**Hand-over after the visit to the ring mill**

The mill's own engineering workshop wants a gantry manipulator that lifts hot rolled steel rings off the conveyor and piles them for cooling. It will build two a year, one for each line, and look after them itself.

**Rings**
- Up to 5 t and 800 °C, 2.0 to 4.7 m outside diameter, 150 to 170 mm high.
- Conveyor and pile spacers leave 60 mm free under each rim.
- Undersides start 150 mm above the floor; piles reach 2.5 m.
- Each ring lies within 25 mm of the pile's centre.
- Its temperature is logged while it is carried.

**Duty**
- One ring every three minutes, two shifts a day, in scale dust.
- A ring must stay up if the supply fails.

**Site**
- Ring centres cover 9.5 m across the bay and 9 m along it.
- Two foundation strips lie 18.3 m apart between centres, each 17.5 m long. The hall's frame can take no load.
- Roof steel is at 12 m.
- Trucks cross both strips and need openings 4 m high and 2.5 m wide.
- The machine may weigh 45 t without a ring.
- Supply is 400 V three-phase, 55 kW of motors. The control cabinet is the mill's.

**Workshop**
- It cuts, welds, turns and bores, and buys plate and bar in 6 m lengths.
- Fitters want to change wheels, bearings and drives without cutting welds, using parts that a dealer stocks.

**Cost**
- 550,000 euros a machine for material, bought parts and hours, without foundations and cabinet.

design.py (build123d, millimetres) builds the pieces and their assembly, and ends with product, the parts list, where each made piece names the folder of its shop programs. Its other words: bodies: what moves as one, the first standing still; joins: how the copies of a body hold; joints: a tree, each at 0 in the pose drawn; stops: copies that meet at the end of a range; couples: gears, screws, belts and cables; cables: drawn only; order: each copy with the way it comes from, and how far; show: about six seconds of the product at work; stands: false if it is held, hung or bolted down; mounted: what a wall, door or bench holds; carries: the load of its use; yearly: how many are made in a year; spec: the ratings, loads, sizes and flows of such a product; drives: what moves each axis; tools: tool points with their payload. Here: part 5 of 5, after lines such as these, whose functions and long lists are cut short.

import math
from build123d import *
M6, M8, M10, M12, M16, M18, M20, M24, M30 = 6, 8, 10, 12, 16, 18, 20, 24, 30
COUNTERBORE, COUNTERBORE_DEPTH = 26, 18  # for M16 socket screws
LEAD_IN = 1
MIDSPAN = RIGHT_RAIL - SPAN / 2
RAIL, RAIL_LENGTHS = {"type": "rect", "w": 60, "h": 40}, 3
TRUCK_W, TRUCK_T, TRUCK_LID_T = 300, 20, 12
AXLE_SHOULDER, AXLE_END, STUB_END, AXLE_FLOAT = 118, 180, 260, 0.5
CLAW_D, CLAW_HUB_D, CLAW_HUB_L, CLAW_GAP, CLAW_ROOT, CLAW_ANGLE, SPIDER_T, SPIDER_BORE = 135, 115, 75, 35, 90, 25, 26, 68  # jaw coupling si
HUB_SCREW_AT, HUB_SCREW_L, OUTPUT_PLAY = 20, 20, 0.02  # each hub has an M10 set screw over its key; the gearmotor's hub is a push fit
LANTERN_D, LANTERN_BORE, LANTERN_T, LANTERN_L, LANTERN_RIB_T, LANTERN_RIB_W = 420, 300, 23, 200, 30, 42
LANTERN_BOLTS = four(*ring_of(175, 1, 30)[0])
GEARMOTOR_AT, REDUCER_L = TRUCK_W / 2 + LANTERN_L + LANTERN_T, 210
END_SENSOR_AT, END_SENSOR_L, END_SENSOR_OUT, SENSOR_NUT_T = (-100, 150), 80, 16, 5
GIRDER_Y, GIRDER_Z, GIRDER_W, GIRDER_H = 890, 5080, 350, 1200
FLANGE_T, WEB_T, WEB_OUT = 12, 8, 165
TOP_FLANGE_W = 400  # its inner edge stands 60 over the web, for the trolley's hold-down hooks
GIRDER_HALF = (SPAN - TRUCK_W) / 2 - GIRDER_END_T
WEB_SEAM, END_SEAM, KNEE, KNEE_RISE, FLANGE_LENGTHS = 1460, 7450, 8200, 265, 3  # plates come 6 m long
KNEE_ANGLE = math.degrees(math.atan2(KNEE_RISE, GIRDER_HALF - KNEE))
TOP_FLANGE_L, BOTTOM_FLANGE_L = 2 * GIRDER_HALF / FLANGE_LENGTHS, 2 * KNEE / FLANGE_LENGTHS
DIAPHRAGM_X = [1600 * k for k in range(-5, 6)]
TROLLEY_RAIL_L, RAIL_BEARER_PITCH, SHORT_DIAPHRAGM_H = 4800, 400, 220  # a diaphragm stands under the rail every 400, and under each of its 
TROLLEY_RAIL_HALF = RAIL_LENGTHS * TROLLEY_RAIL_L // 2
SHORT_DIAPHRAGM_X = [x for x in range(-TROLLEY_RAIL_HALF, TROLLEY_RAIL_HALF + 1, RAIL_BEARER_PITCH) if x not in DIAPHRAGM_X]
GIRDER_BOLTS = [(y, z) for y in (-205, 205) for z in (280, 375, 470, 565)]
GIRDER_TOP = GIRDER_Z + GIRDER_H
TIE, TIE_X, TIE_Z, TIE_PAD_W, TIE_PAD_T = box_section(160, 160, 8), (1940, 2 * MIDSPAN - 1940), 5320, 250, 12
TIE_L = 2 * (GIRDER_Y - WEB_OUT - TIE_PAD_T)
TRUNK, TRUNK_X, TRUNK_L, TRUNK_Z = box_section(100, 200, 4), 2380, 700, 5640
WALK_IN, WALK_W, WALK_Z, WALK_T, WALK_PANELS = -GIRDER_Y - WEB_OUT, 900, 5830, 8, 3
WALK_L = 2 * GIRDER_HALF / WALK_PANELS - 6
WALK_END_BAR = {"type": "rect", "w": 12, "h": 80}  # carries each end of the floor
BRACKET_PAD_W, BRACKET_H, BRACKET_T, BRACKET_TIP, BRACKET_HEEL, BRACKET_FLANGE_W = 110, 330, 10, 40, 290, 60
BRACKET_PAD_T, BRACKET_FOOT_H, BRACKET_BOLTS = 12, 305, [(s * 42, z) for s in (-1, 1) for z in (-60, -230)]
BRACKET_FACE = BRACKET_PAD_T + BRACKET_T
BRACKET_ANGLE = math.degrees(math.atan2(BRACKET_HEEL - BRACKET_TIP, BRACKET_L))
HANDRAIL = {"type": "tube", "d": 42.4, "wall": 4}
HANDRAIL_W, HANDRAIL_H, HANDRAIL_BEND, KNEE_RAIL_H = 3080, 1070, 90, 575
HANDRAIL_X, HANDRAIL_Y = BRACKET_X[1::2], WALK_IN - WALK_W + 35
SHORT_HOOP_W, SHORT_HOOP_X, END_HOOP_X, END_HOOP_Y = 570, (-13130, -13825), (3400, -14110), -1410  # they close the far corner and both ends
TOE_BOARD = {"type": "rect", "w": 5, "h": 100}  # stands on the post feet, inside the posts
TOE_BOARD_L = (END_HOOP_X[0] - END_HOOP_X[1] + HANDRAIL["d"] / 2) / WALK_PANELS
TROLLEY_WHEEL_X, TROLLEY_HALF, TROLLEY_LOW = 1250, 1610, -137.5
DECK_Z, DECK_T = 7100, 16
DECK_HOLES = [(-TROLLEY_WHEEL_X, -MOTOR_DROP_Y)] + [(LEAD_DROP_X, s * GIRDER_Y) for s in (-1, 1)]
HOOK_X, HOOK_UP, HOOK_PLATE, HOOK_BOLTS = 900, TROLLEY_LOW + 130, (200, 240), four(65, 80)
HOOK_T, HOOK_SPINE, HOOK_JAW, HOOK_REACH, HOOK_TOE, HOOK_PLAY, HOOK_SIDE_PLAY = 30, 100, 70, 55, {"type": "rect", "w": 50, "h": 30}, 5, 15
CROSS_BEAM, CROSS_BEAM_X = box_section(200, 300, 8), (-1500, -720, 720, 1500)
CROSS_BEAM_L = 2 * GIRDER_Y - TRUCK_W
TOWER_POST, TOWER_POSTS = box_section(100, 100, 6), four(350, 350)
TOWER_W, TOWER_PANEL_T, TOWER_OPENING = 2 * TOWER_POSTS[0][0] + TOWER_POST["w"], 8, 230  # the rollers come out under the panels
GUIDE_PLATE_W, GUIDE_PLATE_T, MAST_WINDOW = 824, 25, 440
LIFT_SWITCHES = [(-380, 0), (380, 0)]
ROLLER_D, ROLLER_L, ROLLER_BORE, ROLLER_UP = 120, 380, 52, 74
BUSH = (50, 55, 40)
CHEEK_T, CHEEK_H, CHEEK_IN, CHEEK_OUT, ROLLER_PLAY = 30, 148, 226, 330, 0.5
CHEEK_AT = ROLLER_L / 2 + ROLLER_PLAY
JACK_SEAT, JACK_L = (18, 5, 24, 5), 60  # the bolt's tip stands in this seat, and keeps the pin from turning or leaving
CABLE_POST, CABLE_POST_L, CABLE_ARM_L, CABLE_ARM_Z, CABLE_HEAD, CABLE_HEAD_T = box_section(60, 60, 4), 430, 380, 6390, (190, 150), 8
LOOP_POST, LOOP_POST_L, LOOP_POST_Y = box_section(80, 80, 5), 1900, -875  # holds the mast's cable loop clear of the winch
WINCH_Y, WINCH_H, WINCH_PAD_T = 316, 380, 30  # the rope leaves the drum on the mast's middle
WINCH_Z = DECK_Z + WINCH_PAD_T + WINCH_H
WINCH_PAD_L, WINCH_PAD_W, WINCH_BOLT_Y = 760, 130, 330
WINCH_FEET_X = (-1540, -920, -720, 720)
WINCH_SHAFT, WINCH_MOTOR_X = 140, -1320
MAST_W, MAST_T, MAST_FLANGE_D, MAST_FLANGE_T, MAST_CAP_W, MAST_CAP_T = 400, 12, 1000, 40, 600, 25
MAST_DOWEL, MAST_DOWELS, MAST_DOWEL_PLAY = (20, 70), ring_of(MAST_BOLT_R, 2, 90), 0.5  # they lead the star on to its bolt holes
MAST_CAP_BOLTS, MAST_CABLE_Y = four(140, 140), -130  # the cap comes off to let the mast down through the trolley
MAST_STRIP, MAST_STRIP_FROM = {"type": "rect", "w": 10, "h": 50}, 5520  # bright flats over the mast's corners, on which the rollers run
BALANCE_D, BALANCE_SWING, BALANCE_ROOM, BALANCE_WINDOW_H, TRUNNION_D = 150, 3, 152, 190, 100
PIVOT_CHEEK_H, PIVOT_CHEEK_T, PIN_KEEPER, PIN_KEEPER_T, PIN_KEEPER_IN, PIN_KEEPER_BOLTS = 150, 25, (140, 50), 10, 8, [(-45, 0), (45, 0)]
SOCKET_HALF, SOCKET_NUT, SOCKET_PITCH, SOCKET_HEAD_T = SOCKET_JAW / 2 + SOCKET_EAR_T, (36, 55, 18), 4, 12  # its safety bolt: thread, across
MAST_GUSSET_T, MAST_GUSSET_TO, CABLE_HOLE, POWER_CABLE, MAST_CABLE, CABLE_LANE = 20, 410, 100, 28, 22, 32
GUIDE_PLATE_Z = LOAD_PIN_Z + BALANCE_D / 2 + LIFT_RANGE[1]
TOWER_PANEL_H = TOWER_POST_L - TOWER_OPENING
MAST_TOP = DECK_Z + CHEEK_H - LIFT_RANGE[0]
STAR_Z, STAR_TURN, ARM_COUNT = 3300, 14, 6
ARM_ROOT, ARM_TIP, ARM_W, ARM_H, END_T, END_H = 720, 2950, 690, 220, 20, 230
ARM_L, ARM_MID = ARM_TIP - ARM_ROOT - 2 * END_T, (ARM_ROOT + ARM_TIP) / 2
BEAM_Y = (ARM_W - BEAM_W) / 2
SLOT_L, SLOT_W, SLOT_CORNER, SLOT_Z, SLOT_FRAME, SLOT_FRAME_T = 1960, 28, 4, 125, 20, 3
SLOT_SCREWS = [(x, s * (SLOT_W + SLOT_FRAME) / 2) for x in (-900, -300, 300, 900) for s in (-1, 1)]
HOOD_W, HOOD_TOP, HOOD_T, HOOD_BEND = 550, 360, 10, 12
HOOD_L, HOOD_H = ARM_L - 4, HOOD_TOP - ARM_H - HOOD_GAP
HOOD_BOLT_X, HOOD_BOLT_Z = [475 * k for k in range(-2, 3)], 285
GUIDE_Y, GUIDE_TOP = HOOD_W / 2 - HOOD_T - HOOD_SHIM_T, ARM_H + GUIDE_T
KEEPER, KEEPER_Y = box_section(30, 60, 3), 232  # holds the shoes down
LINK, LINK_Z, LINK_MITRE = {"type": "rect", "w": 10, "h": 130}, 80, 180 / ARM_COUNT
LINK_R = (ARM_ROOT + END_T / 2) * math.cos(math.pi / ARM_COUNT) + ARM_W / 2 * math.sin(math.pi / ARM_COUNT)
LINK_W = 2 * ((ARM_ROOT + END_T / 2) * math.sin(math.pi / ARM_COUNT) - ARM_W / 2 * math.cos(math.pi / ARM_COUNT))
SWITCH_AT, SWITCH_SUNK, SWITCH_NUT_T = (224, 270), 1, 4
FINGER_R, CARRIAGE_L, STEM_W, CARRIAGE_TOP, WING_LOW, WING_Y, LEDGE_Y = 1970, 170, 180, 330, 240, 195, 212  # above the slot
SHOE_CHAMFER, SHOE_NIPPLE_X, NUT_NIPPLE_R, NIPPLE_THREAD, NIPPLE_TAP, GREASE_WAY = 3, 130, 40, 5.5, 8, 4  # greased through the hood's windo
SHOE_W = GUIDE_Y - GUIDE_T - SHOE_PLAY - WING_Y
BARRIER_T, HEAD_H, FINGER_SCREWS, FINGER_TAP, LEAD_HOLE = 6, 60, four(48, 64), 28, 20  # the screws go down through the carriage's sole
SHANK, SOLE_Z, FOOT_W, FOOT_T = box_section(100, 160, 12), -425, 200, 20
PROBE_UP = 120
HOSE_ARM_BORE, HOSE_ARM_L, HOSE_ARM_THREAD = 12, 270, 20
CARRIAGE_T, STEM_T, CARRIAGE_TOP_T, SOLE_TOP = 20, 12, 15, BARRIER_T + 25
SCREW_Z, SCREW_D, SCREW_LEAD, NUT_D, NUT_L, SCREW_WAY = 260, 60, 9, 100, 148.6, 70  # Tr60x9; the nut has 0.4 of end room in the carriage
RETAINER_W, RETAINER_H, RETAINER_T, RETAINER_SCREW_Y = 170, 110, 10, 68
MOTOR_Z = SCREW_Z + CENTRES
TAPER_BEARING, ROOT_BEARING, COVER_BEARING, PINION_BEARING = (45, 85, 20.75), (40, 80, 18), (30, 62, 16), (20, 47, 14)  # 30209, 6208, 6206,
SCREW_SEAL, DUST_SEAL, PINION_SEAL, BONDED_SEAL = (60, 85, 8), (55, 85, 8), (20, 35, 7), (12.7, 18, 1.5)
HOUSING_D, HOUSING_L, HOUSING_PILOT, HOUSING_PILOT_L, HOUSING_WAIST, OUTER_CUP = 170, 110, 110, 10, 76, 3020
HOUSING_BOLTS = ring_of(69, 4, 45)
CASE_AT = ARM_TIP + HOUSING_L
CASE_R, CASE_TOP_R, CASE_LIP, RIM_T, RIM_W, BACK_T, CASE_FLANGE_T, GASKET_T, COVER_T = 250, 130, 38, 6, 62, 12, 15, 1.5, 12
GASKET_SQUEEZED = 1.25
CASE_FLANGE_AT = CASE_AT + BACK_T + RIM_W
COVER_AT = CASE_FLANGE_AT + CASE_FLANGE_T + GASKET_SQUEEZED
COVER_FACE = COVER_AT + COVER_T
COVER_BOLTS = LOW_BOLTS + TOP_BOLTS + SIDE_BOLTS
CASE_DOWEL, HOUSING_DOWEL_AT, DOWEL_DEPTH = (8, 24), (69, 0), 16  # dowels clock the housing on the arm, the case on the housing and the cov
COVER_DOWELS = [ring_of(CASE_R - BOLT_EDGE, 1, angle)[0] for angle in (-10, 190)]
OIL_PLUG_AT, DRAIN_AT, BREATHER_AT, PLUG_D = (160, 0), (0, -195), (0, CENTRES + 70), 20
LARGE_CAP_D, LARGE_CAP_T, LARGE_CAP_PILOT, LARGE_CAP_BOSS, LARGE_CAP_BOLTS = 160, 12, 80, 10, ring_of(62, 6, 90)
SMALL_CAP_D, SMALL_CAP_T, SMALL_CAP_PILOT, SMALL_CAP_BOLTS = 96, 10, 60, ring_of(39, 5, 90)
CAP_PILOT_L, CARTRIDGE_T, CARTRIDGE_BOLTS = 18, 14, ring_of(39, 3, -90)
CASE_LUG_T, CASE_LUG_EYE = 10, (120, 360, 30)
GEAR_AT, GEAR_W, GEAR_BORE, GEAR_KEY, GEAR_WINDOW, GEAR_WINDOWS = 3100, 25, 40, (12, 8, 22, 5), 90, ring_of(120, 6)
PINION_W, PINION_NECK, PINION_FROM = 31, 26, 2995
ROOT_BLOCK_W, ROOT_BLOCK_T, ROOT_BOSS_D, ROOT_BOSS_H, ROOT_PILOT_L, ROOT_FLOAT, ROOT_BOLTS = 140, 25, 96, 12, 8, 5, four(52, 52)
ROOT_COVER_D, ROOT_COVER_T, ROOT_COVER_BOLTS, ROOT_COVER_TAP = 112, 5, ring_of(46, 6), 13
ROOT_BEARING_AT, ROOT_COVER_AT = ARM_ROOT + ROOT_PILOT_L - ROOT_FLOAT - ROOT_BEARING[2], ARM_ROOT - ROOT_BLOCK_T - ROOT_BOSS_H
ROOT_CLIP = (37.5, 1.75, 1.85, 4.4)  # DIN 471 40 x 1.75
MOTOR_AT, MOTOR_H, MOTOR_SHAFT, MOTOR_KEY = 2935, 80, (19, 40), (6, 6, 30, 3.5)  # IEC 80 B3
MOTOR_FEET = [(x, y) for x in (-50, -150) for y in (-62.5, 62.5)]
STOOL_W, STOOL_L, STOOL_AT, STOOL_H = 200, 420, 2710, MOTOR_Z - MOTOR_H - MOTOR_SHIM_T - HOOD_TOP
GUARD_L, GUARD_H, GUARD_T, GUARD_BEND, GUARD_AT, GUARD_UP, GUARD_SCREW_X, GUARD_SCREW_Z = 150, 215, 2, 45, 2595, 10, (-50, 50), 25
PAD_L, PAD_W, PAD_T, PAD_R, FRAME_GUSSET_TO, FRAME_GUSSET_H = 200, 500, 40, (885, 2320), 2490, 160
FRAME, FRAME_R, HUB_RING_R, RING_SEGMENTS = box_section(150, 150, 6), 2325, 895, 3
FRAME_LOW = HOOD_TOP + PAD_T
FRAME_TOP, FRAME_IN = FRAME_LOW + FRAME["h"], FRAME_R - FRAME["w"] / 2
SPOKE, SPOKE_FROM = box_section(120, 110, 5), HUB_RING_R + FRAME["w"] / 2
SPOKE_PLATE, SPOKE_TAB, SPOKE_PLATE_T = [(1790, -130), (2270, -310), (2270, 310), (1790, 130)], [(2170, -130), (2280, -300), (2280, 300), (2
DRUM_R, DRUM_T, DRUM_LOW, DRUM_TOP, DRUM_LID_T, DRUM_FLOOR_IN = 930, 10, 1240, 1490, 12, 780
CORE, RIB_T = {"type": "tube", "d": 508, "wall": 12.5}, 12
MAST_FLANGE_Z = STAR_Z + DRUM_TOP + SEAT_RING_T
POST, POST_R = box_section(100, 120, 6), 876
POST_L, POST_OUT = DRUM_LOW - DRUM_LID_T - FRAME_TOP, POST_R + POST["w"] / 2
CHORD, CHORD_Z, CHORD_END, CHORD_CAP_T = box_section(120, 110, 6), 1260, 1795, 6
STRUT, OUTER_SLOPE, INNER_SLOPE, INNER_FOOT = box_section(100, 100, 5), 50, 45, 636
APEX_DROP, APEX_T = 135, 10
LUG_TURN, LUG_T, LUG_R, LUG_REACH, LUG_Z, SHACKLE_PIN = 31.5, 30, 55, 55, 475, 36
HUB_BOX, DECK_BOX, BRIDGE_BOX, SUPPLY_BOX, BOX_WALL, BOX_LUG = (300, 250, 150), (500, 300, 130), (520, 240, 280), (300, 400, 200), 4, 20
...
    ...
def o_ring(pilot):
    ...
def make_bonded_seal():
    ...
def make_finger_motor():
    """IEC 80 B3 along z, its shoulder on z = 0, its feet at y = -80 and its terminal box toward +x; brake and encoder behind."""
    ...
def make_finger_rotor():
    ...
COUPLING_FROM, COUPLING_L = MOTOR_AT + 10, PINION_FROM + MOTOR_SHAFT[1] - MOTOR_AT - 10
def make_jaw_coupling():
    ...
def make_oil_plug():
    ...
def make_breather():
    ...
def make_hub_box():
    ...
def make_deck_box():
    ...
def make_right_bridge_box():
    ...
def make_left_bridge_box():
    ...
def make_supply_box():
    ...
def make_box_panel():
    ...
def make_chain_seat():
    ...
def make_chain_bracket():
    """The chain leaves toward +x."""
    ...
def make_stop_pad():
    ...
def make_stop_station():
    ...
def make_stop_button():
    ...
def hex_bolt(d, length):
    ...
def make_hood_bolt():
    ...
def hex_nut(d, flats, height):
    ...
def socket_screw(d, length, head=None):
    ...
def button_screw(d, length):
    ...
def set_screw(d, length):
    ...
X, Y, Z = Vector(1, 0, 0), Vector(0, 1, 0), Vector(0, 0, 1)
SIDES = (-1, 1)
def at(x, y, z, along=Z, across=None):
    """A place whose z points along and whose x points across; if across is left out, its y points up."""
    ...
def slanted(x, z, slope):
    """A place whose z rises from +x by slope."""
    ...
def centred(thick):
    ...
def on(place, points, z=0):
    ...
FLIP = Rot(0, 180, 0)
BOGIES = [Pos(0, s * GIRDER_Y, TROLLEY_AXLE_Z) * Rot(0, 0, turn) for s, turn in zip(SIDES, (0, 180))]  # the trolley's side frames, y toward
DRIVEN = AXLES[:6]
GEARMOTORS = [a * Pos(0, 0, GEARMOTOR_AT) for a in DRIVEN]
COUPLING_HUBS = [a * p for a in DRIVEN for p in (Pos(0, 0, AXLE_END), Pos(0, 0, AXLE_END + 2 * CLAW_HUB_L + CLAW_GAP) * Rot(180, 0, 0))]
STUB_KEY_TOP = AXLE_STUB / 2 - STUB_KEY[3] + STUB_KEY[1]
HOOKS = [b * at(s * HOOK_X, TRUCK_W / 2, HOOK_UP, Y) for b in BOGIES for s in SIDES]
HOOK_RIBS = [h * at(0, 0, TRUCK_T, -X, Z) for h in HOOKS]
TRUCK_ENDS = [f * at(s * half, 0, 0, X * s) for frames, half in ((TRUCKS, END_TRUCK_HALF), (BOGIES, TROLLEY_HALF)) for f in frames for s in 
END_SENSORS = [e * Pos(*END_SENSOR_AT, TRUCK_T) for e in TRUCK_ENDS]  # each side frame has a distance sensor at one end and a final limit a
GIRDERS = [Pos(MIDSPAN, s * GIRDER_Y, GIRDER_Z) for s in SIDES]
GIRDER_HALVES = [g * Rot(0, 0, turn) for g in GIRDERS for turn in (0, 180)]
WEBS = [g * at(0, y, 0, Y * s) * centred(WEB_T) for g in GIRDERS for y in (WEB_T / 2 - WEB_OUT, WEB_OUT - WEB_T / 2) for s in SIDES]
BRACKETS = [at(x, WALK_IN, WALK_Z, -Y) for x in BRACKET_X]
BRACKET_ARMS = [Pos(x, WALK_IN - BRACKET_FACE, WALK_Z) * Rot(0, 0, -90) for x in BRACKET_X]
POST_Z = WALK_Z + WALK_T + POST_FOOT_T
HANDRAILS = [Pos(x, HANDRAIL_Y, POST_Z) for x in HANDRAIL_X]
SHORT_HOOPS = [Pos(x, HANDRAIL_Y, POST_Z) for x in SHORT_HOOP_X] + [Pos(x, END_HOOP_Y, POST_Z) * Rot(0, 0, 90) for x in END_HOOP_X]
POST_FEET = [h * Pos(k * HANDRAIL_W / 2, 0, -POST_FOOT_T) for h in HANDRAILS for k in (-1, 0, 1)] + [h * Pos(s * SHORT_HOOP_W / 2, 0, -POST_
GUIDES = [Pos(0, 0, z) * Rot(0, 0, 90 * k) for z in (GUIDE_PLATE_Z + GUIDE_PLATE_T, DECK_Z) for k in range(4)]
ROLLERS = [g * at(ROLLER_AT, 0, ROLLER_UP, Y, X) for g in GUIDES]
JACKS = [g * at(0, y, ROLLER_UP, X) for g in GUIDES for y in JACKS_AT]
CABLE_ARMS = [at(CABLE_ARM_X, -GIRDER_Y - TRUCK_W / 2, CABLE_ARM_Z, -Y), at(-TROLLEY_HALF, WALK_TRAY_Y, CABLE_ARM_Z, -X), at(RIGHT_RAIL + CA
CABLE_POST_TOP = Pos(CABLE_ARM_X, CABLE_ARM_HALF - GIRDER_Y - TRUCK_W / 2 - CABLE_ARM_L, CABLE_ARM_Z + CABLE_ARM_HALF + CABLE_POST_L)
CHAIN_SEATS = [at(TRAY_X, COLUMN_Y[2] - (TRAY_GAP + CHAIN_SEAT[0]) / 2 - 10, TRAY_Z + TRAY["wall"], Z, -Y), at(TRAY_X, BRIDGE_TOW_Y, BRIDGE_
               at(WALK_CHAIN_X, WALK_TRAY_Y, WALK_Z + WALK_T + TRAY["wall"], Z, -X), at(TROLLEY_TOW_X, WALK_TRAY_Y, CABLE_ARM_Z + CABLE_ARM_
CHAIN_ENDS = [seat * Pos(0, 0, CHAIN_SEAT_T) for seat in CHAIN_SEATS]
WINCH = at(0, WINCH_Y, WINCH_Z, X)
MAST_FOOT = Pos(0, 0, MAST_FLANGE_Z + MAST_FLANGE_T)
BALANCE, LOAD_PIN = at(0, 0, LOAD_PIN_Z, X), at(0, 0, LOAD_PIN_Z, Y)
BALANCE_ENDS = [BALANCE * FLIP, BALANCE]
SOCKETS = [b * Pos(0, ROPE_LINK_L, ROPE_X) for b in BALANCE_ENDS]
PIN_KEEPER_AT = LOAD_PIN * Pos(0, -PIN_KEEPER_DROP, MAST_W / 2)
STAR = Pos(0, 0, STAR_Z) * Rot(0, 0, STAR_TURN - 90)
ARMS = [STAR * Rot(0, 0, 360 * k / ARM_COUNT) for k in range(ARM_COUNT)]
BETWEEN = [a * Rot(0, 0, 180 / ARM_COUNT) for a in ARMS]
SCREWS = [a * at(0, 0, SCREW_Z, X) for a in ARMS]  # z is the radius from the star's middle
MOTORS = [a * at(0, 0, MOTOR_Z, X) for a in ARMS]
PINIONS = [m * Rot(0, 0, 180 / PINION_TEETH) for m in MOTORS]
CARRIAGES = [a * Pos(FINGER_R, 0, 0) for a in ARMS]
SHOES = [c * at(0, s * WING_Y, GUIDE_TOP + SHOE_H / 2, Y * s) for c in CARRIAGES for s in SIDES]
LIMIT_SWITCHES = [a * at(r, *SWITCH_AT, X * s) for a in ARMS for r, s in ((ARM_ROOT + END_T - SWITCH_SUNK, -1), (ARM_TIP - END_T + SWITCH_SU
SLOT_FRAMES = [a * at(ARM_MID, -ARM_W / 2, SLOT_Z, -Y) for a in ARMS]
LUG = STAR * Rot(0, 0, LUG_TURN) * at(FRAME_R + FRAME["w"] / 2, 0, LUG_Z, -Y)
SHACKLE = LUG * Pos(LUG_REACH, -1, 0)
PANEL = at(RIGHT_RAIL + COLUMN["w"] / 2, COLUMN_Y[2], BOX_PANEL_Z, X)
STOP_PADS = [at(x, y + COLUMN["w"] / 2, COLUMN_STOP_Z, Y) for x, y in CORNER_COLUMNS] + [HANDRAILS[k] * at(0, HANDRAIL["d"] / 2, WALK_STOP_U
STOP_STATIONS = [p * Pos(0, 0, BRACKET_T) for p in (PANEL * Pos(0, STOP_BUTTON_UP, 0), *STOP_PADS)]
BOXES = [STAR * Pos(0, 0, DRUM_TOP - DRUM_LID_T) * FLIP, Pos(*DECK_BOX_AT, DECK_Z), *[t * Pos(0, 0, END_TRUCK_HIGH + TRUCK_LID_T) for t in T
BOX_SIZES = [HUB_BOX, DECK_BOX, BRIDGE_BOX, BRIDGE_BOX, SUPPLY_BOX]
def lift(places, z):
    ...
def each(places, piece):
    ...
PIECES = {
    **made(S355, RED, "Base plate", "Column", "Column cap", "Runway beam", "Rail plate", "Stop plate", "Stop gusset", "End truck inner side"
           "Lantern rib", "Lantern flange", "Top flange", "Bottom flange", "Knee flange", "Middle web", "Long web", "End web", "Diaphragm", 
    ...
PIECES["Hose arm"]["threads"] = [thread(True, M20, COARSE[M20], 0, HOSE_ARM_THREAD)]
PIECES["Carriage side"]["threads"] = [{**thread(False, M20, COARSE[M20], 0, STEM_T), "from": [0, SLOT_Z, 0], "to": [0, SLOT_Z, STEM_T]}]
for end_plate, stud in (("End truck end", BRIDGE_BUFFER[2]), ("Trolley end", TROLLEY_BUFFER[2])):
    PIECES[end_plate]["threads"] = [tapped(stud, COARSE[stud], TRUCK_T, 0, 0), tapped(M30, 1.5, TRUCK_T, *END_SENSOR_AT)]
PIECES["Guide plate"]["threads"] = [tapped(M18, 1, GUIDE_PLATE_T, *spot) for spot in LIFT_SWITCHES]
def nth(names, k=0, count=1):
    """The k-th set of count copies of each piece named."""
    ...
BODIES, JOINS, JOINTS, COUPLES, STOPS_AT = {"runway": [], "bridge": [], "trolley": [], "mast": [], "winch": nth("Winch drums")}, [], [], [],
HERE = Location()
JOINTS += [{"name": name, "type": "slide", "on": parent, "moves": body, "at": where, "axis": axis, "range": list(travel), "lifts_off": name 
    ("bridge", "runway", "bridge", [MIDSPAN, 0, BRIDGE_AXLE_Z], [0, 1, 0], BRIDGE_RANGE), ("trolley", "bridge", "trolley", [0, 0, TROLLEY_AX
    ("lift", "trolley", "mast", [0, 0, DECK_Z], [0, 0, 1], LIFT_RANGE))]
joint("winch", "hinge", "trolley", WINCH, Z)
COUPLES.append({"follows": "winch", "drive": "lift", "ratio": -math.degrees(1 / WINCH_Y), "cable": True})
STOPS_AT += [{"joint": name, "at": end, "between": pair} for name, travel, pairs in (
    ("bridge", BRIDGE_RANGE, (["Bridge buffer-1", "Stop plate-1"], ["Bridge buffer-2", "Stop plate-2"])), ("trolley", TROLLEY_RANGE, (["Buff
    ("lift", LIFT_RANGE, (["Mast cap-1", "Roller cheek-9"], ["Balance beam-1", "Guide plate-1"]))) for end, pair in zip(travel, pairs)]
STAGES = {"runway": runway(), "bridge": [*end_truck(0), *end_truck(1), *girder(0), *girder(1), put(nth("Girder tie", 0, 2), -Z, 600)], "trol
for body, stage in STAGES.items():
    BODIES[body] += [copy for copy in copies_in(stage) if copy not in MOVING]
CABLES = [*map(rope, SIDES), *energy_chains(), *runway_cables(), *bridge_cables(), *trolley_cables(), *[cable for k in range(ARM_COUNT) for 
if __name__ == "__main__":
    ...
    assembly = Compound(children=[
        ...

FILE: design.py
        *each([h * at(STUB_KEY_TOP + HUB_SCREW_L, 0, HUB_SCREW_AT, X) for h in COUPLING_HUBS], set_screw(M10, HUB_SCREW_L)),  # Hub set screw
        *each(lift(DRIVEN, AXLE_END + CLAW_HUB_L + (CLAW_GAP - SPIDER_T) / 2), make_coupling_spider()),  # Coupling spider
        *each([a * Rot(0, 0, 45 + 90 * k) * at(0, 0, TRUCK_W / 2, -Y) * centred(LANTERN_RIB_T) for a in DRIVEN for k in range(4)], make_lantern_rib()),  # Lantern rib
        *each(lift(GEARMOTORS, -LANTERN_T), make_lantern_flange()),  # Lantern flange
        *each(GEARMOTORS[:4], make_travel_reducer()),  # Bridge reducer
        *each(GEARMOTORS[:4], make_travel_output()),  # Bridge output
        *each(lift(GEARMOTORS[:4], REDUCER_L), make_bridge_motor()),  # Bridge motor
        *each(GEARMOTORS[4:], make_travel_reducer()),  # Trolley reducer
        *each(GEARMOTORS[4:], make_travel_output()),  # Trolley output
        *each(lift(GEARMOTORS[4:], REDUCER_L), make_trolley_motor()),  # Trolley motor
        *each([p for g in GEARMOTORS for p in on(g, LANTERN_BOLTS, 20)], hex_bolt(M16, 40)),  # Gearmotor bolt
        *each([g * Pos(k * TOP_FLANGE_L, s * (GIRDER_W - TOP_FLANGE_W) / 2, GIRDER_H - FLANGE_T) for g, s in zip(GIRDERS, SIDES) for k in (1, 0, -1)], make_top_flange()),  # Top flange
        *each([g * Pos(k * BOTTOM_FLANGE_L, 0, 0) for g in GIRDERS for k in (1, 0, -1)], make_bottom_flange()),  # Bottom flange
        *each([h * slanted(KNEE, FLANGE_T - FLANGE_T / 2 / math.cos(math.radians(KNEE_ANGLE)), KNEE_ANGLE) for h in GIRDER_HALVES], make_knee_flange()),  # Knee flange
        *each([g * at(0, y, 0, -Y) for g in GIRDERS for y in (WEB_T - WEB_OUT, WEB_OUT)], make_middle_web()),  # Middle web
        *each(WEBS, make_long_web()),  # Long web
        *each(WEBS, make_end_web()),  # End web
        *each([g * at(x, 0, 0, X) * centred(WEB_T) for g in GIRDERS for x in DIAPHRAGM_X], make_diaphragm()),  # Diaphragm
        *each([g * at(x, 0, 0, X) * centred(WEB_T) for g in GIRDERS for x in SHORT_DIAPHRAGM_X], make_short_diaphragm()),  # Short diaphragm
        *each([h * at(GIRDER_HALF, 0, 0, X) for h in GIRDER_HALVES], make_girder_end_plate()),  # Girder end plate
        *each([p for h in GIRDER_HALVES for p in on(h * at(GIRDER_HALF, 0, 0, -X), GIRDER_BOLTS)], hex_bolt(M20, 40)),  # Girder bolt
        *each([at(MIDSPAN - TROLLEY_RAIL_HALF + k * TROLLEY_RAIL_L, s * GIRDER_Y, GIRDER_TOP + RAIL["h"] / 2, X) for s in SIDES for k in range(RAIL_LENGTHS)], make_trolley_rail()),  # Trolley rail
        *each([at(x, s * (GIRDER_Y - WEB_OUT), TIE_Z, Y * -s) for s in SIDES for x in TIE_X], make_tie_pad()),  # Tie pad
        *each([at(x, -TIE_L / 2, TIE_Z, Y) for x in TIE_X], make_girder_tie()),  # Girder tie
        at(TRUNK_X, GIRDER_Y - WEB_OUT - TRUNK["w"] / 2, TRUNK_Z, X) * make_cable_trunk(),  # Cable trunk-1
        *each(BRACKETS, make_bracket_pad()),  # Bracket pad
        *each(lift(BRACKETS, BRACKET_PAD_T), make_bracket_foot()),  # Bracket foot
        *each([p for b in BRACKETS for p in on(b, BRACKET_BOLTS, BRACKET_FACE)], hex_bolt(M10, 20)),  # Bracket bolt
        *each([b * at(0, 0, 0, -Y) * centred(BRACKET_T) for b in BRACKET_ARMS], make_bracket_web()),  # Bracket web
        *each([b * Pos(0, 0, -BRACKET_HEEL) * Rot(0, -BRACKET_ANGLE, 0) * Pos(0, 0, -WEB_T) for b in BRACKET_ARMS], make_bracket_flange()),  # Bracket flange
        *each([Pos(MIDSPAN - k * WALK_L, WALK_IN - WALK_W / 2, WALK_Z) for k in (-1, 0, 1)], make_walkway_panel()),  # Walkway panel
        *each([at(MIDSPAN + s * (WALK_PANELS * WALK_L / 2 - 2 * WALK_END_BAR["w"]), WALK_IN, WALK_Z - WALK_END_BAR["h"] / 2, -Y) for s in (1, -1)], make_walkway_end_bar()),  # Walkway end bar
        *each(POST_FEET, make_post_foot()),  # Post foot
        *each(HANDRAILS, make_handrail_hoop()),  # Handrail hoop
        *each(HANDRAILS, make_handrail_post()),  # Handrail post
        *each([h * at(s * HANDRAIL["d"] / 2, 0, KNEE_RAIL_H, X * s) for h in HANDRAILS for s in SIDES], make_knee_rail()),  # Knee rail
        *each(SHORT_HOOPS, make_short_hoop()),  # Short hoop
        *each([h * at(-SHORT_KNEE_RAIL_L / 2, 0, KNEE_RAIL_H, X) for h in SHORT_HOOPS], make_short_knee_rail()),  # Short knee rail
        *each([b * at(0, -TRUCK_W / 2, 0, Y) for b in BOGIES], make_trolley_side()),  # Trolley side
        *each([b * at(0, TRUCK_W / 2 - TRUCK_T, 0, Y) for b in BOGIES], make_trolley_inner_side()),  # Trolley inner side
        *each(HOOKS, make_hook_plate()),  # Hook plate
        *each([r * centred(HOOK_T) for r in HOOK_RIBS], make_hook_rib()),  # Hook rib
        *each([r * Pos(HOOK_THROAT - HOOK_REACH + HOOK_TOE["w"] / 2, HOOK_TOE_LOW + HOOK_TOE["h"] / 2, 0) * centred(HOOK_PLATE[0]) for r in HOOK_RIBS], make_hook_toe()),  # Hook toe
        *each([p for h in HOOKS for p in on(h, HOOK_BOLTS, TRUCK_T)], hex_bolt(M20, 40)),  # Hook bolt
        *each(lift(BOGIES, TROLLEY_LOW + 10), make_trolley_floor()),  # Trolley floor
        *each(TRUCK_ENDS[4:], make_trolley_end()),  # Trolley end
        Pos(0, 0, DECK_Z - DECK_T) * make_deck(),  # Deck-1
        *each([at(x, -CROSS_BEAM_L / 2, DECK_Z - DECK_T - CROSS_BEAM["h"] / 2, Y) for x in CROSS_BEAM_X], make_cross_beam()),  # Cross beam
        *each([Pos(x, y, GUIDE_PLATE_Z + GUIDE_PLATE_T) for x, y in TOWER_POSTS], make_tower_post()),  # Tower post
        *each([at(0, s * TOWER_W / 2, DECK_Z - DECK_T - TOWER_PANEL_H, Y * s) for s in SIDES], make_tower_side()),  # Tower side
        *each([at(s * TOWER_W / 2, 0, DECK_Z - DECK_T - TOWER_PANEL_H, X * s) for s in SIDES], make_tower_end()),  # Tower end
        Pos(0, 0, GUIDE_PLATE_Z) * make_guide_plate(),  # Guide plate-1
        *each([g * at(0, y, 0, -Y) for g in GUIDES for y in (-CHEEK_AT, CHEEK_AT + CHEEK_T)], make_roller_cheek()),  # Roller cheek

        *each(ROLLERS, make_guide_roller()),  # Guide roller
        *each([r * Pos(0, 0, z) for r in ROLLERS for z in (-ROLLER_L / 2, ROLLER_L / 2 - BUSH[2])], make_roller_bush()),  # Roller bush
        *each(ROLLERS, make_roller_pin()),  # Roller pin
        *each(lift(JACKS, JACK_HEAD), hex_bolt(M16, JACK_L)),  # Jack bolt
        *each(lift(JACKS, CHEEK_OUT), hex_nut(M16, 24, 14.8)),  # Jack nut
        *each(CABLE_ARMS, make_cable_arm()),  # Cable arm
        CABLE_POST_TOP * Pos(0, 0, -CABLE_POST_L) * make_cable_post(),  # Cable post-1
        CABLE_POST_TOP * make_cable_post_head(),  # Cable post head-1
        Pos(0, LOOP_POST_Y, DECK_Z) * make_loop_post(),  # Loop post-1
        *each(CHAIN_SEATS, make_chain_seat()),  # Chain seat
        *each(CHAIN_ENDS, make_chain_bracket()),  # Chain bracket
        *each([p for c in CHAIN_ENDS for p in on(c, CHAIN_SCREWS, CHAIN_FOOT_T)], hex_bolt(M8, 16)),  # Chain bolt
        *each([*on(HERE, DECK_HOLES, DECK_Z), Pos(0, 0, STAR_Z + DRUM_TOP)], make_cable_bush()),  # Cable bush
        Pos(0, MAST_CABLE_Y, MAST_TOP + MAST_CAP_T) * make_cable_grip(),  # Cable grip-1
        *each([Pos(x, WINCH_Y, DECK_Z) for x in WINCH_FEET_X], make_winch_pad()),  # Winch pad
        WINCH * make_winch_reducer(),  # Winch reducer-1
        at(WINCH_MOTOR_X, WINCH_Y - 190, WINCH_Z, -Y) * make_winch_motor(),  # Winch motor-1
        WINCH * make_winch_drums(),  # Winch drums-1
        *each([WINCH * Pos(0, 0, x) for x in WINCH_FEET_X[2:]], make_winch_bearing()),  # Winch bearing
        WINCH * Pos(0, 0, WINCH_FEET_X[3]) * make_winch_brake(),  # Winch brake-1
        WINCH * Pos(0, 0, WINCH_FEET_X[3]) * make_winch_limit(),  # Winch limit-1
        *each([Pos(x, WINCH_Y + s * WINCH_BOLT_Y, WINCH_Z - WINCH_H + 40) for x in WINCH_FEET_X for s in SIDES], hex_bolt(M24, 65)),  # Winch bolt
        Pos(0, 0, MAST_FLANGE_Z) * make_mast_flange(),  # Mast flange-1
        MAST_FOOT * at(0, -MAST_W / 2, 0, Y) * make_mast_face(),  # Mast face-1
        MAST_FOOT * at(0, MAST_W / 2, 0, -Y) * make_mast_back(),  # Mast back-1
        *each([Rot(0, 0, 90 * k) * Pos((MAST_W + MAST_STRIP["w"]) / 2, s * (MAST_W - MAST_STRIP["h"]) / 2, MAST_STRIP_FROM) for k in range(4) for s in SIDES], make_mast_strip()),  # Mast strip
        *each([MAST_FOOT * at(s * MAST_W / 2, 0, 0, X * -s) for s in SIDES], make_mast_side()),  # Mast side
        *each([MAST_FOOT * at(0, 0, 0, Y * s) * centred(MAST_GUSSET_T) for s in SIDES], make_mast_gusset()),  # Mast gusset
        Pos(0, 0, MAST_TOP - MAST_CAP_T) * make_mast_head(),  # Mast head-1
        Pos(0, 0, MAST_TOP) * make_mast_cap(),  # Mast cap-1
        *each(on(HERE, MAST_CAP_BOLTS, MAST_TOP + MAST_CAP_T), hex_bolt(M20, 50)),  # Mast cap bolt
        *each([LOAD_PIN * turn * Pos(0, 0, BALANCE_ROOM / 2) for turn in (FLIP, HERE)], make_pivot_cheek()),  # Pivot cheek
        LOAD_PIN * make_load_pin(),  # Load pin-1
        PIN_KEEPER_AT * make_pin_keeper(),  # Pin keeper-1
        *each(on(PIN_KEEPER_AT, PIN_KEEPER_BOLTS, PIN_KEEPER_T), hex_bolt(M12, 25)),  # Keeper bolt
        BALANCE * make_balance_beam(),  # Balance beam-1
        *each(lift(BALANCE_ENDS, ROPE_LINK_AT), make_rope_link()),  # Rope link
        *each(SOCKETS, make_rope_socket()),  # Rope socket
        *each(SOCKETS, make_socket_pin()),  # Socket pin
        *each(lift(SOCKETS, SOCKET_HALF), hex_nut(*SOCKET_NUT)),  # Socket nut
        *each(BALANCE_ENDS, make_balance_spacer()),  # Balance spacer
        *each(BALANCE_ENDS, make_balance_cap()),  # Balance cap
        *each(lift(BALANCE_ENDS, BALANCE_CAP_END), hex_bolt(M24, 180)),  # Balance bolt
        *each(on(MAST_FOOT, MAST_BOLTS), hex_bolt(M24, 70)),  # Mast bolt
        *each(on(HERE, MAST_DOWELS, MAST_FLANGE_Z - MAST_DOWEL[1] / 2), dowel(*MAST_DOWEL)),  # Mast dowel
        Pos(0, 0, STAR_Z + DRUM_TOP) * make_seat_ring(),  # Seat ring-1
        STAR * make_drum_shell(),  # Drum shell-1
        STAR * Pos(0, 0, DRUM_TOP - DRUM_LID_T) * make_drum_lid(),  # Drum lid-1
        STAR * Pos(0, 0, DRUM_LOW - DRUM_LID_T) * make_drum_floor(),  # Drum floor-1
        STAR * Pos(0, 0, DRUM_LOW) * make_drum_core(),  # Drum core-1
        *each([a * at(0, 0, DRUM_LOW, -Y) * centred(RIB_T) for a in ARMS], make_drum_rib()),  # Drum rib
        *each([a * Pos(POST_R, 0, FRAME_TOP) for a in ARMS], make_hub_post()),  # Hub post
        *each(lift(ARMS[::2], FRAME_LOW + FRAME["h"] / 2), make_frame_segment()),  # Frame segment
        *each(lift(ARMS[::2], FRAME_LOW + FRAME["h"] / 2), make_hub_ring_segment()),  # Hub ring segment
        *each([b * at(SPOKE_FROM, 0, FRAME_LOW + SPOKE["h"] / 2, X) for b in BETWEEN], make_spoke()),  # Spoke
        *each(lift(BETWEEN[1::2], FRAME_LOW - SPOKE_PLATE_T), make_spoke_plate()),  # Spoke plate
        *each(lift(BETWEEN[::2], FRAME_LOW - SPOKE_PLATE_T), make_spoke_tab()),  # Spoke tab
        *each([a * at(DRUM_R, 0, CHORD_Z + CHORD["w"] / 2, X, Z) for a in ARMS], make_top_chord()),  # Top chord
        *each([a * at(CHORD_END, 0, CHORD_Z + CHORD["w"] / 2, X, Z) for a in ARMS], make_chord_cap()),  # Chord cap
        *each([a * slanted(FRAME_R, FRAME_TOP, 180 - OUTER_SLOPE) for a in ARMS], make_outer_strut()),  # Outer strut
        *each([a * slanted(POST_OUT, INNER_FOOT, INNER_SLOPE) for a in ARMS], make_inner_strut()),  # Inner strut
        *each([a * at(0, 0, 0, -Y) * centred(APEX_T) for a in ARMS], make_apex_gusset()),  # Apex gusset
        *each([a * at(0, 0, 0, -Y) * centred(APEX_T) for a in ARMS], make_chord_gusset()),  # Chord gusset
        *each([a * Pos(r, 0, HOOD_TOP) for a in ARMS for r in PAD_R], make_frame_pad()),  # Frame pad
        *each([a * at(0, 0, 0, -Y) * centred(APEX_T) for a in ARMS], make_frame_gusset()),  # Frame gusset
        LUG * centred(LUG_T) * make_lifting_lug(),  # Lifting lug-1
        SHACKLE * make_shackle_bow(),  # Shackle bow-1
        SHACKLE * FLIP * make_shackle_pin(),  # Shackle pin-1
        *each([a * at(ARM_MID, 0, HOOD_TOP, -Z) for a in ARMS], make_arm_hood()),  # Arm hood
        *each([a * at(ARM_MID - HOOD_L / 2, s * KEEPER_Y, HOOD_TOP - HOOD_T - KEEPER["h"] / 2, X) for a in ARMS for s in SIDES], make_shoe_keeper()),  # Shoe keeper
        *each([a * at(STOOL_AT, 0, HOOD_TOP + STOOL_H, -Z) for a in ARMS], make_motor_stool()),  # Motor stool
        *each([b * at(LINK_R, -LINK_W / 2, LINK_Z, Y, X) for b in BETWEEN], make_root_link()),  # Root link
        *each([a * Pos(ARM_MID, -BEAM_Y, 0) for a in ARMS], make_slotted_beam()),  # Slotted beam
        *each([a * Pos(ARM_MID, BEAM_Y, 0) for a in ARMS], make_plain_beam()),  # Plain beam
        *each([a * at(ARM_MID, s * BEAM_Y, ARM_H, -Z) for a in ARMS for s in SIDES], make_beam_lid()),  # Beam lid
        *each([a * at(ARM_MID + s * ARM_L / 2, s * GUIDE_Y, ARM_H, X * -s) for a in ARMS for s in SIDES], make_shoe_guide()),  # Shoe guide
        *each([a * at(ARM_TIP - END_T, 0, 0, X) for a in ARMS], make_tip_plate()),  # Tip plate
        *each([a * at(ARM_ROOT, 0, 0, X) for a in ARMS], make_root_plate()),  # Root plate
        *each([a * at(ARM_MID, s * GUIDE_Y, HOOD_BOLT_Z, Y * s) for a in ARMS for s in SIDES], make_hood_shim()),  # Hood shim
        *each([a * at(ARM_MID + x, s * HOOD_W / 2, HOOD_BOLT_Z, Y * s) for a in ARMS for s in SIDES for x in HOOD_BOLT_X], make_hood_bolt()),  # Hood bolt
        *each(SLOT_FRAMES, make_slot_frame()),  # Slot frame
        *each([p for f in SLOT_FRAMES for p in on(f, SLOT_SCREWS, SLOT_FRAME_T)], button_screw(M6, 10)),  # Slot screw
        *each(LIMIT_SWITCHES, make_sensor()),  # Limit switch
        *each([c * at(-CARRIAGE_L / 2, 0, 0, X) for c in CARRIAGES], make_carriage_back()),  # Carriage back
        *each([c * at(CARRIAGE_GAP, 0, 0, X) for c in CARRIAGES], make_carriage_front()),  # Carriage front
        *each(lift(CARRIAGES, BARRIER_T), make_carriage_sole()),  # Carriage sole
        *each([c * at(0, s * STEM_W / 2, 0, Y * -s) for c in CARRIAGES for s in SIDES], make_carriage_side()),  # Carriage side
        *each([c * at(0, s * WING_Y, 0, Y * -s) for c in CARRIAGES for s in SIDES], make_carriage_wing()),  # Carriage wing
        *each(lift(CARRIAGES, CARRIAGE_TOP - CARRIAGE_TOP_T), make_carriage_top()),  # Carriage top
        *each(SHOES, make_slide_shoe()),  # Slide shoe
        *each([p for s in SHOES for p in on(s, SHOE_SCREWS, SHOE_W - COUNTERBORE_DEPTH)], socket_screw(M16, 55)),  # Shoe screw
        *each(lift(SCREWS, RETAINER_AT), make_nut_retainer()),  # Nut retainer
        *each([p for s in SCREWS for p in on(s, RETAINER_SCREWS, RETAINER_AT + RETAINER_T)], hex_bolt(M12, 30)),  # Retainer bolt
        *each(lift(CARRIAGES, CARRIAGE_TOP), set_screw(M12, 25)),  # Nut set screw
        *each(CARRIAGES, make_heat_barrier()),  # Heat barrier
        *each(lift(CARRIAGES, -HEAD_H), make_finger_head()),  # Finger head
        *each(lift(CARRIAGES, SOLE_Z + FOOT_T), make_finger_shank()),  # Finger shank
        *each(lift(CARRIAGES, SOLE_Z), make_finger_foot()),  # Finger foot
        *each([p for c in CARRIAGES for p in on(c, FINGER_SCREWS, SOLE_TOP)], socket_screw(M16, 55)),  # Finger screw
        *each([p for k, s in enumerate(SCREWS) for p in (*[shoe * Pos(SHOE_NIPPLE_X, 0, 0) * FLIP for shoe in SHOES[2 * k:2 * k + 2]], s * Pos(0, -NUT_NIPPLE_R, RETAINER_AT))], make_grease_nipple()),  # Grease nipple
        *each([c * at(1 - SHANK["w"] / 2, 0, SOLE_Z + FOOT_T + PROBE_UP, X) for c in CARRIAGES], make_sensor()),  # Ring probe
        *each([c * at(0, HOSE_ARM_THREAD - STEM_W / 2, SLOT_Z, -Y) for c in CARRIAGES], make_hose_arm()),  # Hose arm
        *each(SCREWS, make_lead_screw()),  # Lead screw
        *each(lift(SCREWS, RETAINER_AT - NUT_L), make_lead_nut()),  # Lead nut
        *each(lift(SCREWS, ROOT_BEARING_AT), bearing_ring(ROOT_BEARING, False)),  # Root bearing inner
        *each(lift(SCREWS, ROOT_BEARING_AT), bearing_ring(ROOT_BEARING, True)),  # Root bearing outer
        *each(lift(SCREWS, ROOT_BEARING_AT - ROOT_CLIP[1]), make_root_circlip()),  # Root circlip
        *each([s * FLIP for s in lift(SCREWS, ARM_ROOT)], make_root_block()),  # Root block
        *each([p for s in lift(SCREWS, ARM_ROOT) for p in on(s * FLIP, ROOT_BOLTS, ROOT_BLOCK_T)], hex_bolt(M12, 40)),  # Root bolt
        *each([s * FLIP for s in lift(SCREWS, ROOT_COVER_AT)], make_root_cover()),  # Root cover
        *each([p for s in lift(SCREWS, ROOT_COVER_AT) for p in on(s * FLIP, ROOT_COVER_BOLTS, ROOT_COVER_T)], hex_bolt(M6, 16)),  # Root cover bolt
        *each([s * p for s in SCREWS for p in (Pos(0, 0, INNER_CUP) * FLIP, Pos(0, 0, OUTER_CUP))], make_taper_cone()),  # Taper cone
        *each([s * p for s in SCREWS for p in (Pos(0, 0, INNER_CUP) * FLIP, Pos(0, 0, OUTER_CUP))], make_taper_cup()),  # Taper cup
        *each(lift(SCREWS, ARM_TIP), make_screw_housing()),  # Screw housing
        *each(lift(SCREWS, ARM_TIP + HOUSING_RING_AT), o_ring(HOUSING_PILOT)),  # Housing O-ring
        *each(lift(SCREWS, ARM_TIP - HOUSING_PILOT_L + LEAD_IN), lip_seal(DUST_SEAL)),  # Dust seal
        *each(lift(SCREWS, SPACER_AT), make_gear_spacer()),  # Gear spacer
        *each(lift(SCREWS, CASE_AT), lip_seal(SCREW_SEAL)),  # Screw seal
        *each(lift(SCREWS, CASE_AT), make_case_back()),  # Case back
        *each(lift(SCREWS, CASE_AT + BACK_T), make_case_rim()),  # Case rim
        *each(lift(SCREWS, CASE_FLANGE_AT), make_case_flange()),  # Case flange
        *each(lift(SCREWS, CASE_AT - CASE_LUG_T), make_case_lug()),  # Case lug
        *each([a * at(CASE_AT, 0, SCREW_Z + HOUSING_D / 2 + 1, -Y) * centred(CASE_LUG_T) for a in ARMS], make_case_rib()),  # Case rib
        *each([s * Pos(*spot, r - CASE_DOWEL[1] / 2) for s in SCREWS for spot, r in ((HOUSING_DOWEL_AT, ARM_TIP), (HOUSING_DOWEL_AT, CASE_AT), *[(p, COVER_AT) for p in COVER_DOWELS])], dowel(*CASE_DOWEL)),  # Case dowel
        *each([p for s in SCREWS for p in on(s, HOUSING_BOLTS, CASE_AT + BACK_T)], make_bonded_seal()),  # Bonded washer
        *each([p for s in SCREWS for p in on(s, HOUSING_BOLTS, CASE_AT + BACK_T + BONDED_SEAL[2])], socket_screw(M12, 140)),  # Housing screw
        *each(SCREWS, make_gear_key()),  # Gear key
        *each(lift(SCREWS, GEAR_AT), make_gear_wheel()),  # Gear wheel
        *each(lift(SCREWS, GEAR_FACE), make_lock_nut()),  # Lock nut
        *each(lift(SCREWS, COVER_BEARING_AT), bearing_ring(COVER_BEARING, False)),  # Cover bearing inner
        *each(lift(SCREWS, COVER_BEARING_AT), bearing_ring(COVER_BEARING, True)),  # Cover bearing outer
        *each(lift(PINIONS, PINION_FROM), make_pinion_shaft()),  # Pinion shaft
        *each(lift(PINIONS, PINION_FROM), make_pinion_key()),  # Pinion key
        *each([m * Pos(0, 0, r) for m in MOTORS for r in (REAR_BEARING_AT, FRONT_BEARING_AT)], bearing_ring(PINION_BEARING, False)),  # Pinion bearing inner
        *each([m * Pos(0, 0, r) for m in MOTORS for r in (REAR_BEARING_AT, FRONT_BEARING_AT)], bearing_ring(PINION_BEARING, True)),  # Pinion bearing outer
        *each([m * FLIP for m in lift(MOTORS, CASE_AT)], make_seal_cap()),  # Seal cap
        *each(lift(MOTORS, CASE_AT - 12), lip_seal(PINION_SEAL)),  # Pinion seal
        *each([p for m in lift(MOTORS, CASE_AT) for p in on(m * FLIP, CARTRIDGE_BOLTS, CARTRIDGE_T)], hex_bolt(M6, 25)),  # Seal cap bolt
        *each(lift(SCREWS, COVER_AT - GASKET_SQUEEZED), make_gasket()),  # Gasket
        *each(lift(SCREWS, COVER_AT), make_case_cover()),  # Case cover
        *each([p for s in SCREWS for p in on(s, COVER_BOLTS, COVER_FACE)], hex_bolt(M10, 25)),  # Cover bolt
        *each(lift(SCREWS, COVER_FACE), make_large_cap()),  # Large cap
        *each([p for s in SCREWS for p in on(s, LARGE_CAP_BOLTS, COVER_FACE + LARGE_CAP_T)], hex_bolt(M8, 20)),  # Large cap bolt
        *each(lift(MOTORS, COVER_FACE), make_small_cap()),  # Small cap
        *each([p for m in MOTORS for p in on(m, SMALL_CAP_BOLTS, COVER_FACE + SMALL_CAP_T)], hex_bolt(M6, 20)),  # Small cap bolt
        *each(lift(SCREWS, COVER_FACE + CAP_RING_AT), o_ring(LARGE_CAP_PILOT)),  # Large cap O-ring
        *each([m * Pos(0, 0, r) for m in MOTORS for r in (CASE_AT - CAP_RING_AT, COVER_FACE + CAP_RING_AT)], o_ring(SMALL_CAP_PILOT)),  # Small cap O-ring
        *each([s * p for s in SCREWS for p in (Pos(*OIL_PLUG_AT, COVER_FACE), Pos(*DRAIN_AT, CASE_AT) * FLIP)], make_oil_plug()),  # Oil plug
        *each([s * Pos(*BREATHER_AT, CASE_AT) * FLIP for s in SCREWS], make_breather()),  # Breather
        *each(lift(PINIONS, COUPLING_FROM), make_jaw_coupling()),  # Jaw coupling
        *each(lift(MOTORS, MOTOR_AT), make_finger_motor()),  # Finger motor
        *each(lift(PINIONS, MOTOR_AT), make_finger_rotor()),  # Finger rotor
        *each([a * Pos(MOTOR_SHIM_AT, 0, HOOD_TOP + STOOL_H) for a in ARMS], make_motor_shim()),  # Motor shim
        *each([a * Pos(MOTOR_AT + x, y, MOTOR_Z - MOTOR_H + 10) for a in ARMS for x, y in MOTOR_FEET], hex_bolt(M8, 25)),  # Motor bolt
        *each([a * at(GUARD_AT, 0, HOOD_TOP + GUARD_UP + GUARD_H, -Z) for a in ARMS], make_encoder_guard()),  # Encoder guard
        *each([a * at(GUARD_AT + x, s * GUARD_W / 2, HOOD_TOP + GUARD_SCREW_Z, Y * s) for a in ARMS for s in SIDES for x in GUARD_SCREW_X], button_screw(M6, 10)),  # Guard screw
        BOXES[0] * make_hub_box(),  # Hub box-1
        BOXES[1] * make_deck_box(),  # Deck box-1
        BOXES[2] * make_right_bridge_box(),  # Right bridge box-1
        BOXES[3] * make_left_bridge_box(),  # Left bridge box-1
        BOXES[4] * make_supply_box(),  # Supply box-1
        PANEL * make_box_panel(),  # Box panel-1
        *each(STOP_PADS, make_stop_pad()),  # Stop pad
        *each(STOP_STATIONS, make_stop_station()),  # Stop station
        *each(STOP_STATIONS, make_stop_button()),  # Stop button
        *each([p for b, size in zip(BOXES, BOX_SIZES) for p in on(b, box_screws(size), BOX_WALL)] + [p for s in STOP_STATIONS for p in on(s, STOP_BUTTON_SCREWS, 4)], hex_bolt(M8, 12)),  # Box bolt

        *each([s * FLIP for s in lift(END_SENSORS[::2], END_SENSOR_OUT)], make_end_sensor()),  # Distance sensor
        *each([s * FLIP for s in lift(END_SENSORS[1::2], END_SENSOR_OUT)], make_end_sensor()),  # Final limit
        *each(END_SENSORS, hex_nut(M30, 36, SENSOR_NUT_T)),  # Sensor nut
        *each(on(HERE, LIFT_SWITCHES, GUIDE_PLATE_Z + 2), make_sensor()),  # Travel switch
        *each(lift(LIMIT_SWITCHES, END_T - SWITCH_SUNK) + on(HERE, LIFT_SWITCHES, GUIDE_PLATE_Z + GUIDE_PLATE_T), hex_nut(M18, 24, SWITCH_NUT_T)),  # Switch nut
        *each([at(END_HOOP_X[0] - k * TOE_BOARD_L, HANDRAIL_Y + (HANDRAIL["d"] + TOE_BOARD["w"]) / 2, POST_Z + TOE_BOARD["h"] / 2, -X) for k in range(WALK_PANELS)], make_toe_board()),  # Toe board
        *each([at(x, WALK_IN, POST_Z, X) for x in (END_HOOP_X[0] - HANDRAIL["d"] / 2 - TOE_BOARD["w"], END_HOOP_X[1] + HANDRAIL["d"] / 2)], make_end_toe_board()),  # End toe board
    ])


FINGERS = [f"finger {k + 1}" for k in range(ARM_COUNT)]
fingers_to = lambda stroke: dict.fromkeys(FINGERS, stroke)

product = {
    "name": "Overhead ring piling gantry manipulator",
    "yearly": 2,
    "pieces": PIECES,
    "bodies": BODIES,
    "joins": JOINS,
    "joints": JOINTS,
    "stops": STOPS_AT,
    "couples": COUPLES,
    "drives": [
        # "by" names one of the four bridge and one of the two trolley gearmotors, and the ratings are those of all together
        # Peaks are the inverters' 150 %. 4 x 1000 N m on wheels of 500; 2 x 560 N m on wheels of 315; 195 N m x 315 x 0.9 on drums of 632; 5.1 N m x 5 on Tr60x9 at an efficiency of 0.33
        {"joint": "bridge", "by": ["Bridge reducer-1", "Bridge output-1"], "rated": 16000, "peak": 24000, "speed": 940, "brake": True},
        {"joint": "trolley", "by": ["Trolley reducer-1", "Trolley output-1"], "rated": 7100, "peak": 10600, "speed": 590, "brake": True},
        {"joint": "lift", "by": ["Winch reducer-1", "Winch drums-1"], "rated": 150000, "peak": 225000, "speed": 150, "brake": True},
        *[{"joint": name, "by": nth("Finger motor, Finger rotor", k), "rated": 5800, "peak": 8700, "speed": 42, "brake": True} for k, name in enumerate(FINGERS)]],
    # the ring lies on all six feet, and the tool point is their middle on the star
    "tools": [{"on": "Drum floor-1", "at": [0, 0, STAR_Z + SOLE_Z + FOOT_T], "payload_kg": 5000}],
    "carries": [{"on": nth("Finger foot", 0, ARM_COUNT), "newtons": 50000}],
    "cables": CABLES,
    "order": [step for stage in STAGES.values() for step in stage],
    "show": [
        {"move": {**fingers_to(700), "bridge": 1500}, "seconds": 1},  # open over the ring
        {"move": {"lift": -2750}, "seconds": 1},
        {"move": fingers_to(-400), "seconds": 1},  # feet under its rim
        {"move": {"lift": 0}, "seconds": 1},
        {"move": {"bridge": 6000, "trolley": -7000}, "seconds": 1.5},  # to the pile
        {"move": {"lift": -1500}, "seconds": 0.8},
        {"move": fingers_to(300), "seconds": 0.7},
        {"move": {"lift": 0, "bridge": 0, "trolley": 0, **fingers_to(0)}, "seconds": 1.5}],
    "stands": False,
    "mounted": nth("Base plate", 0, 10),
    "spec": {"grams": 39000000, "volts": 400, "watts": 55000},
}
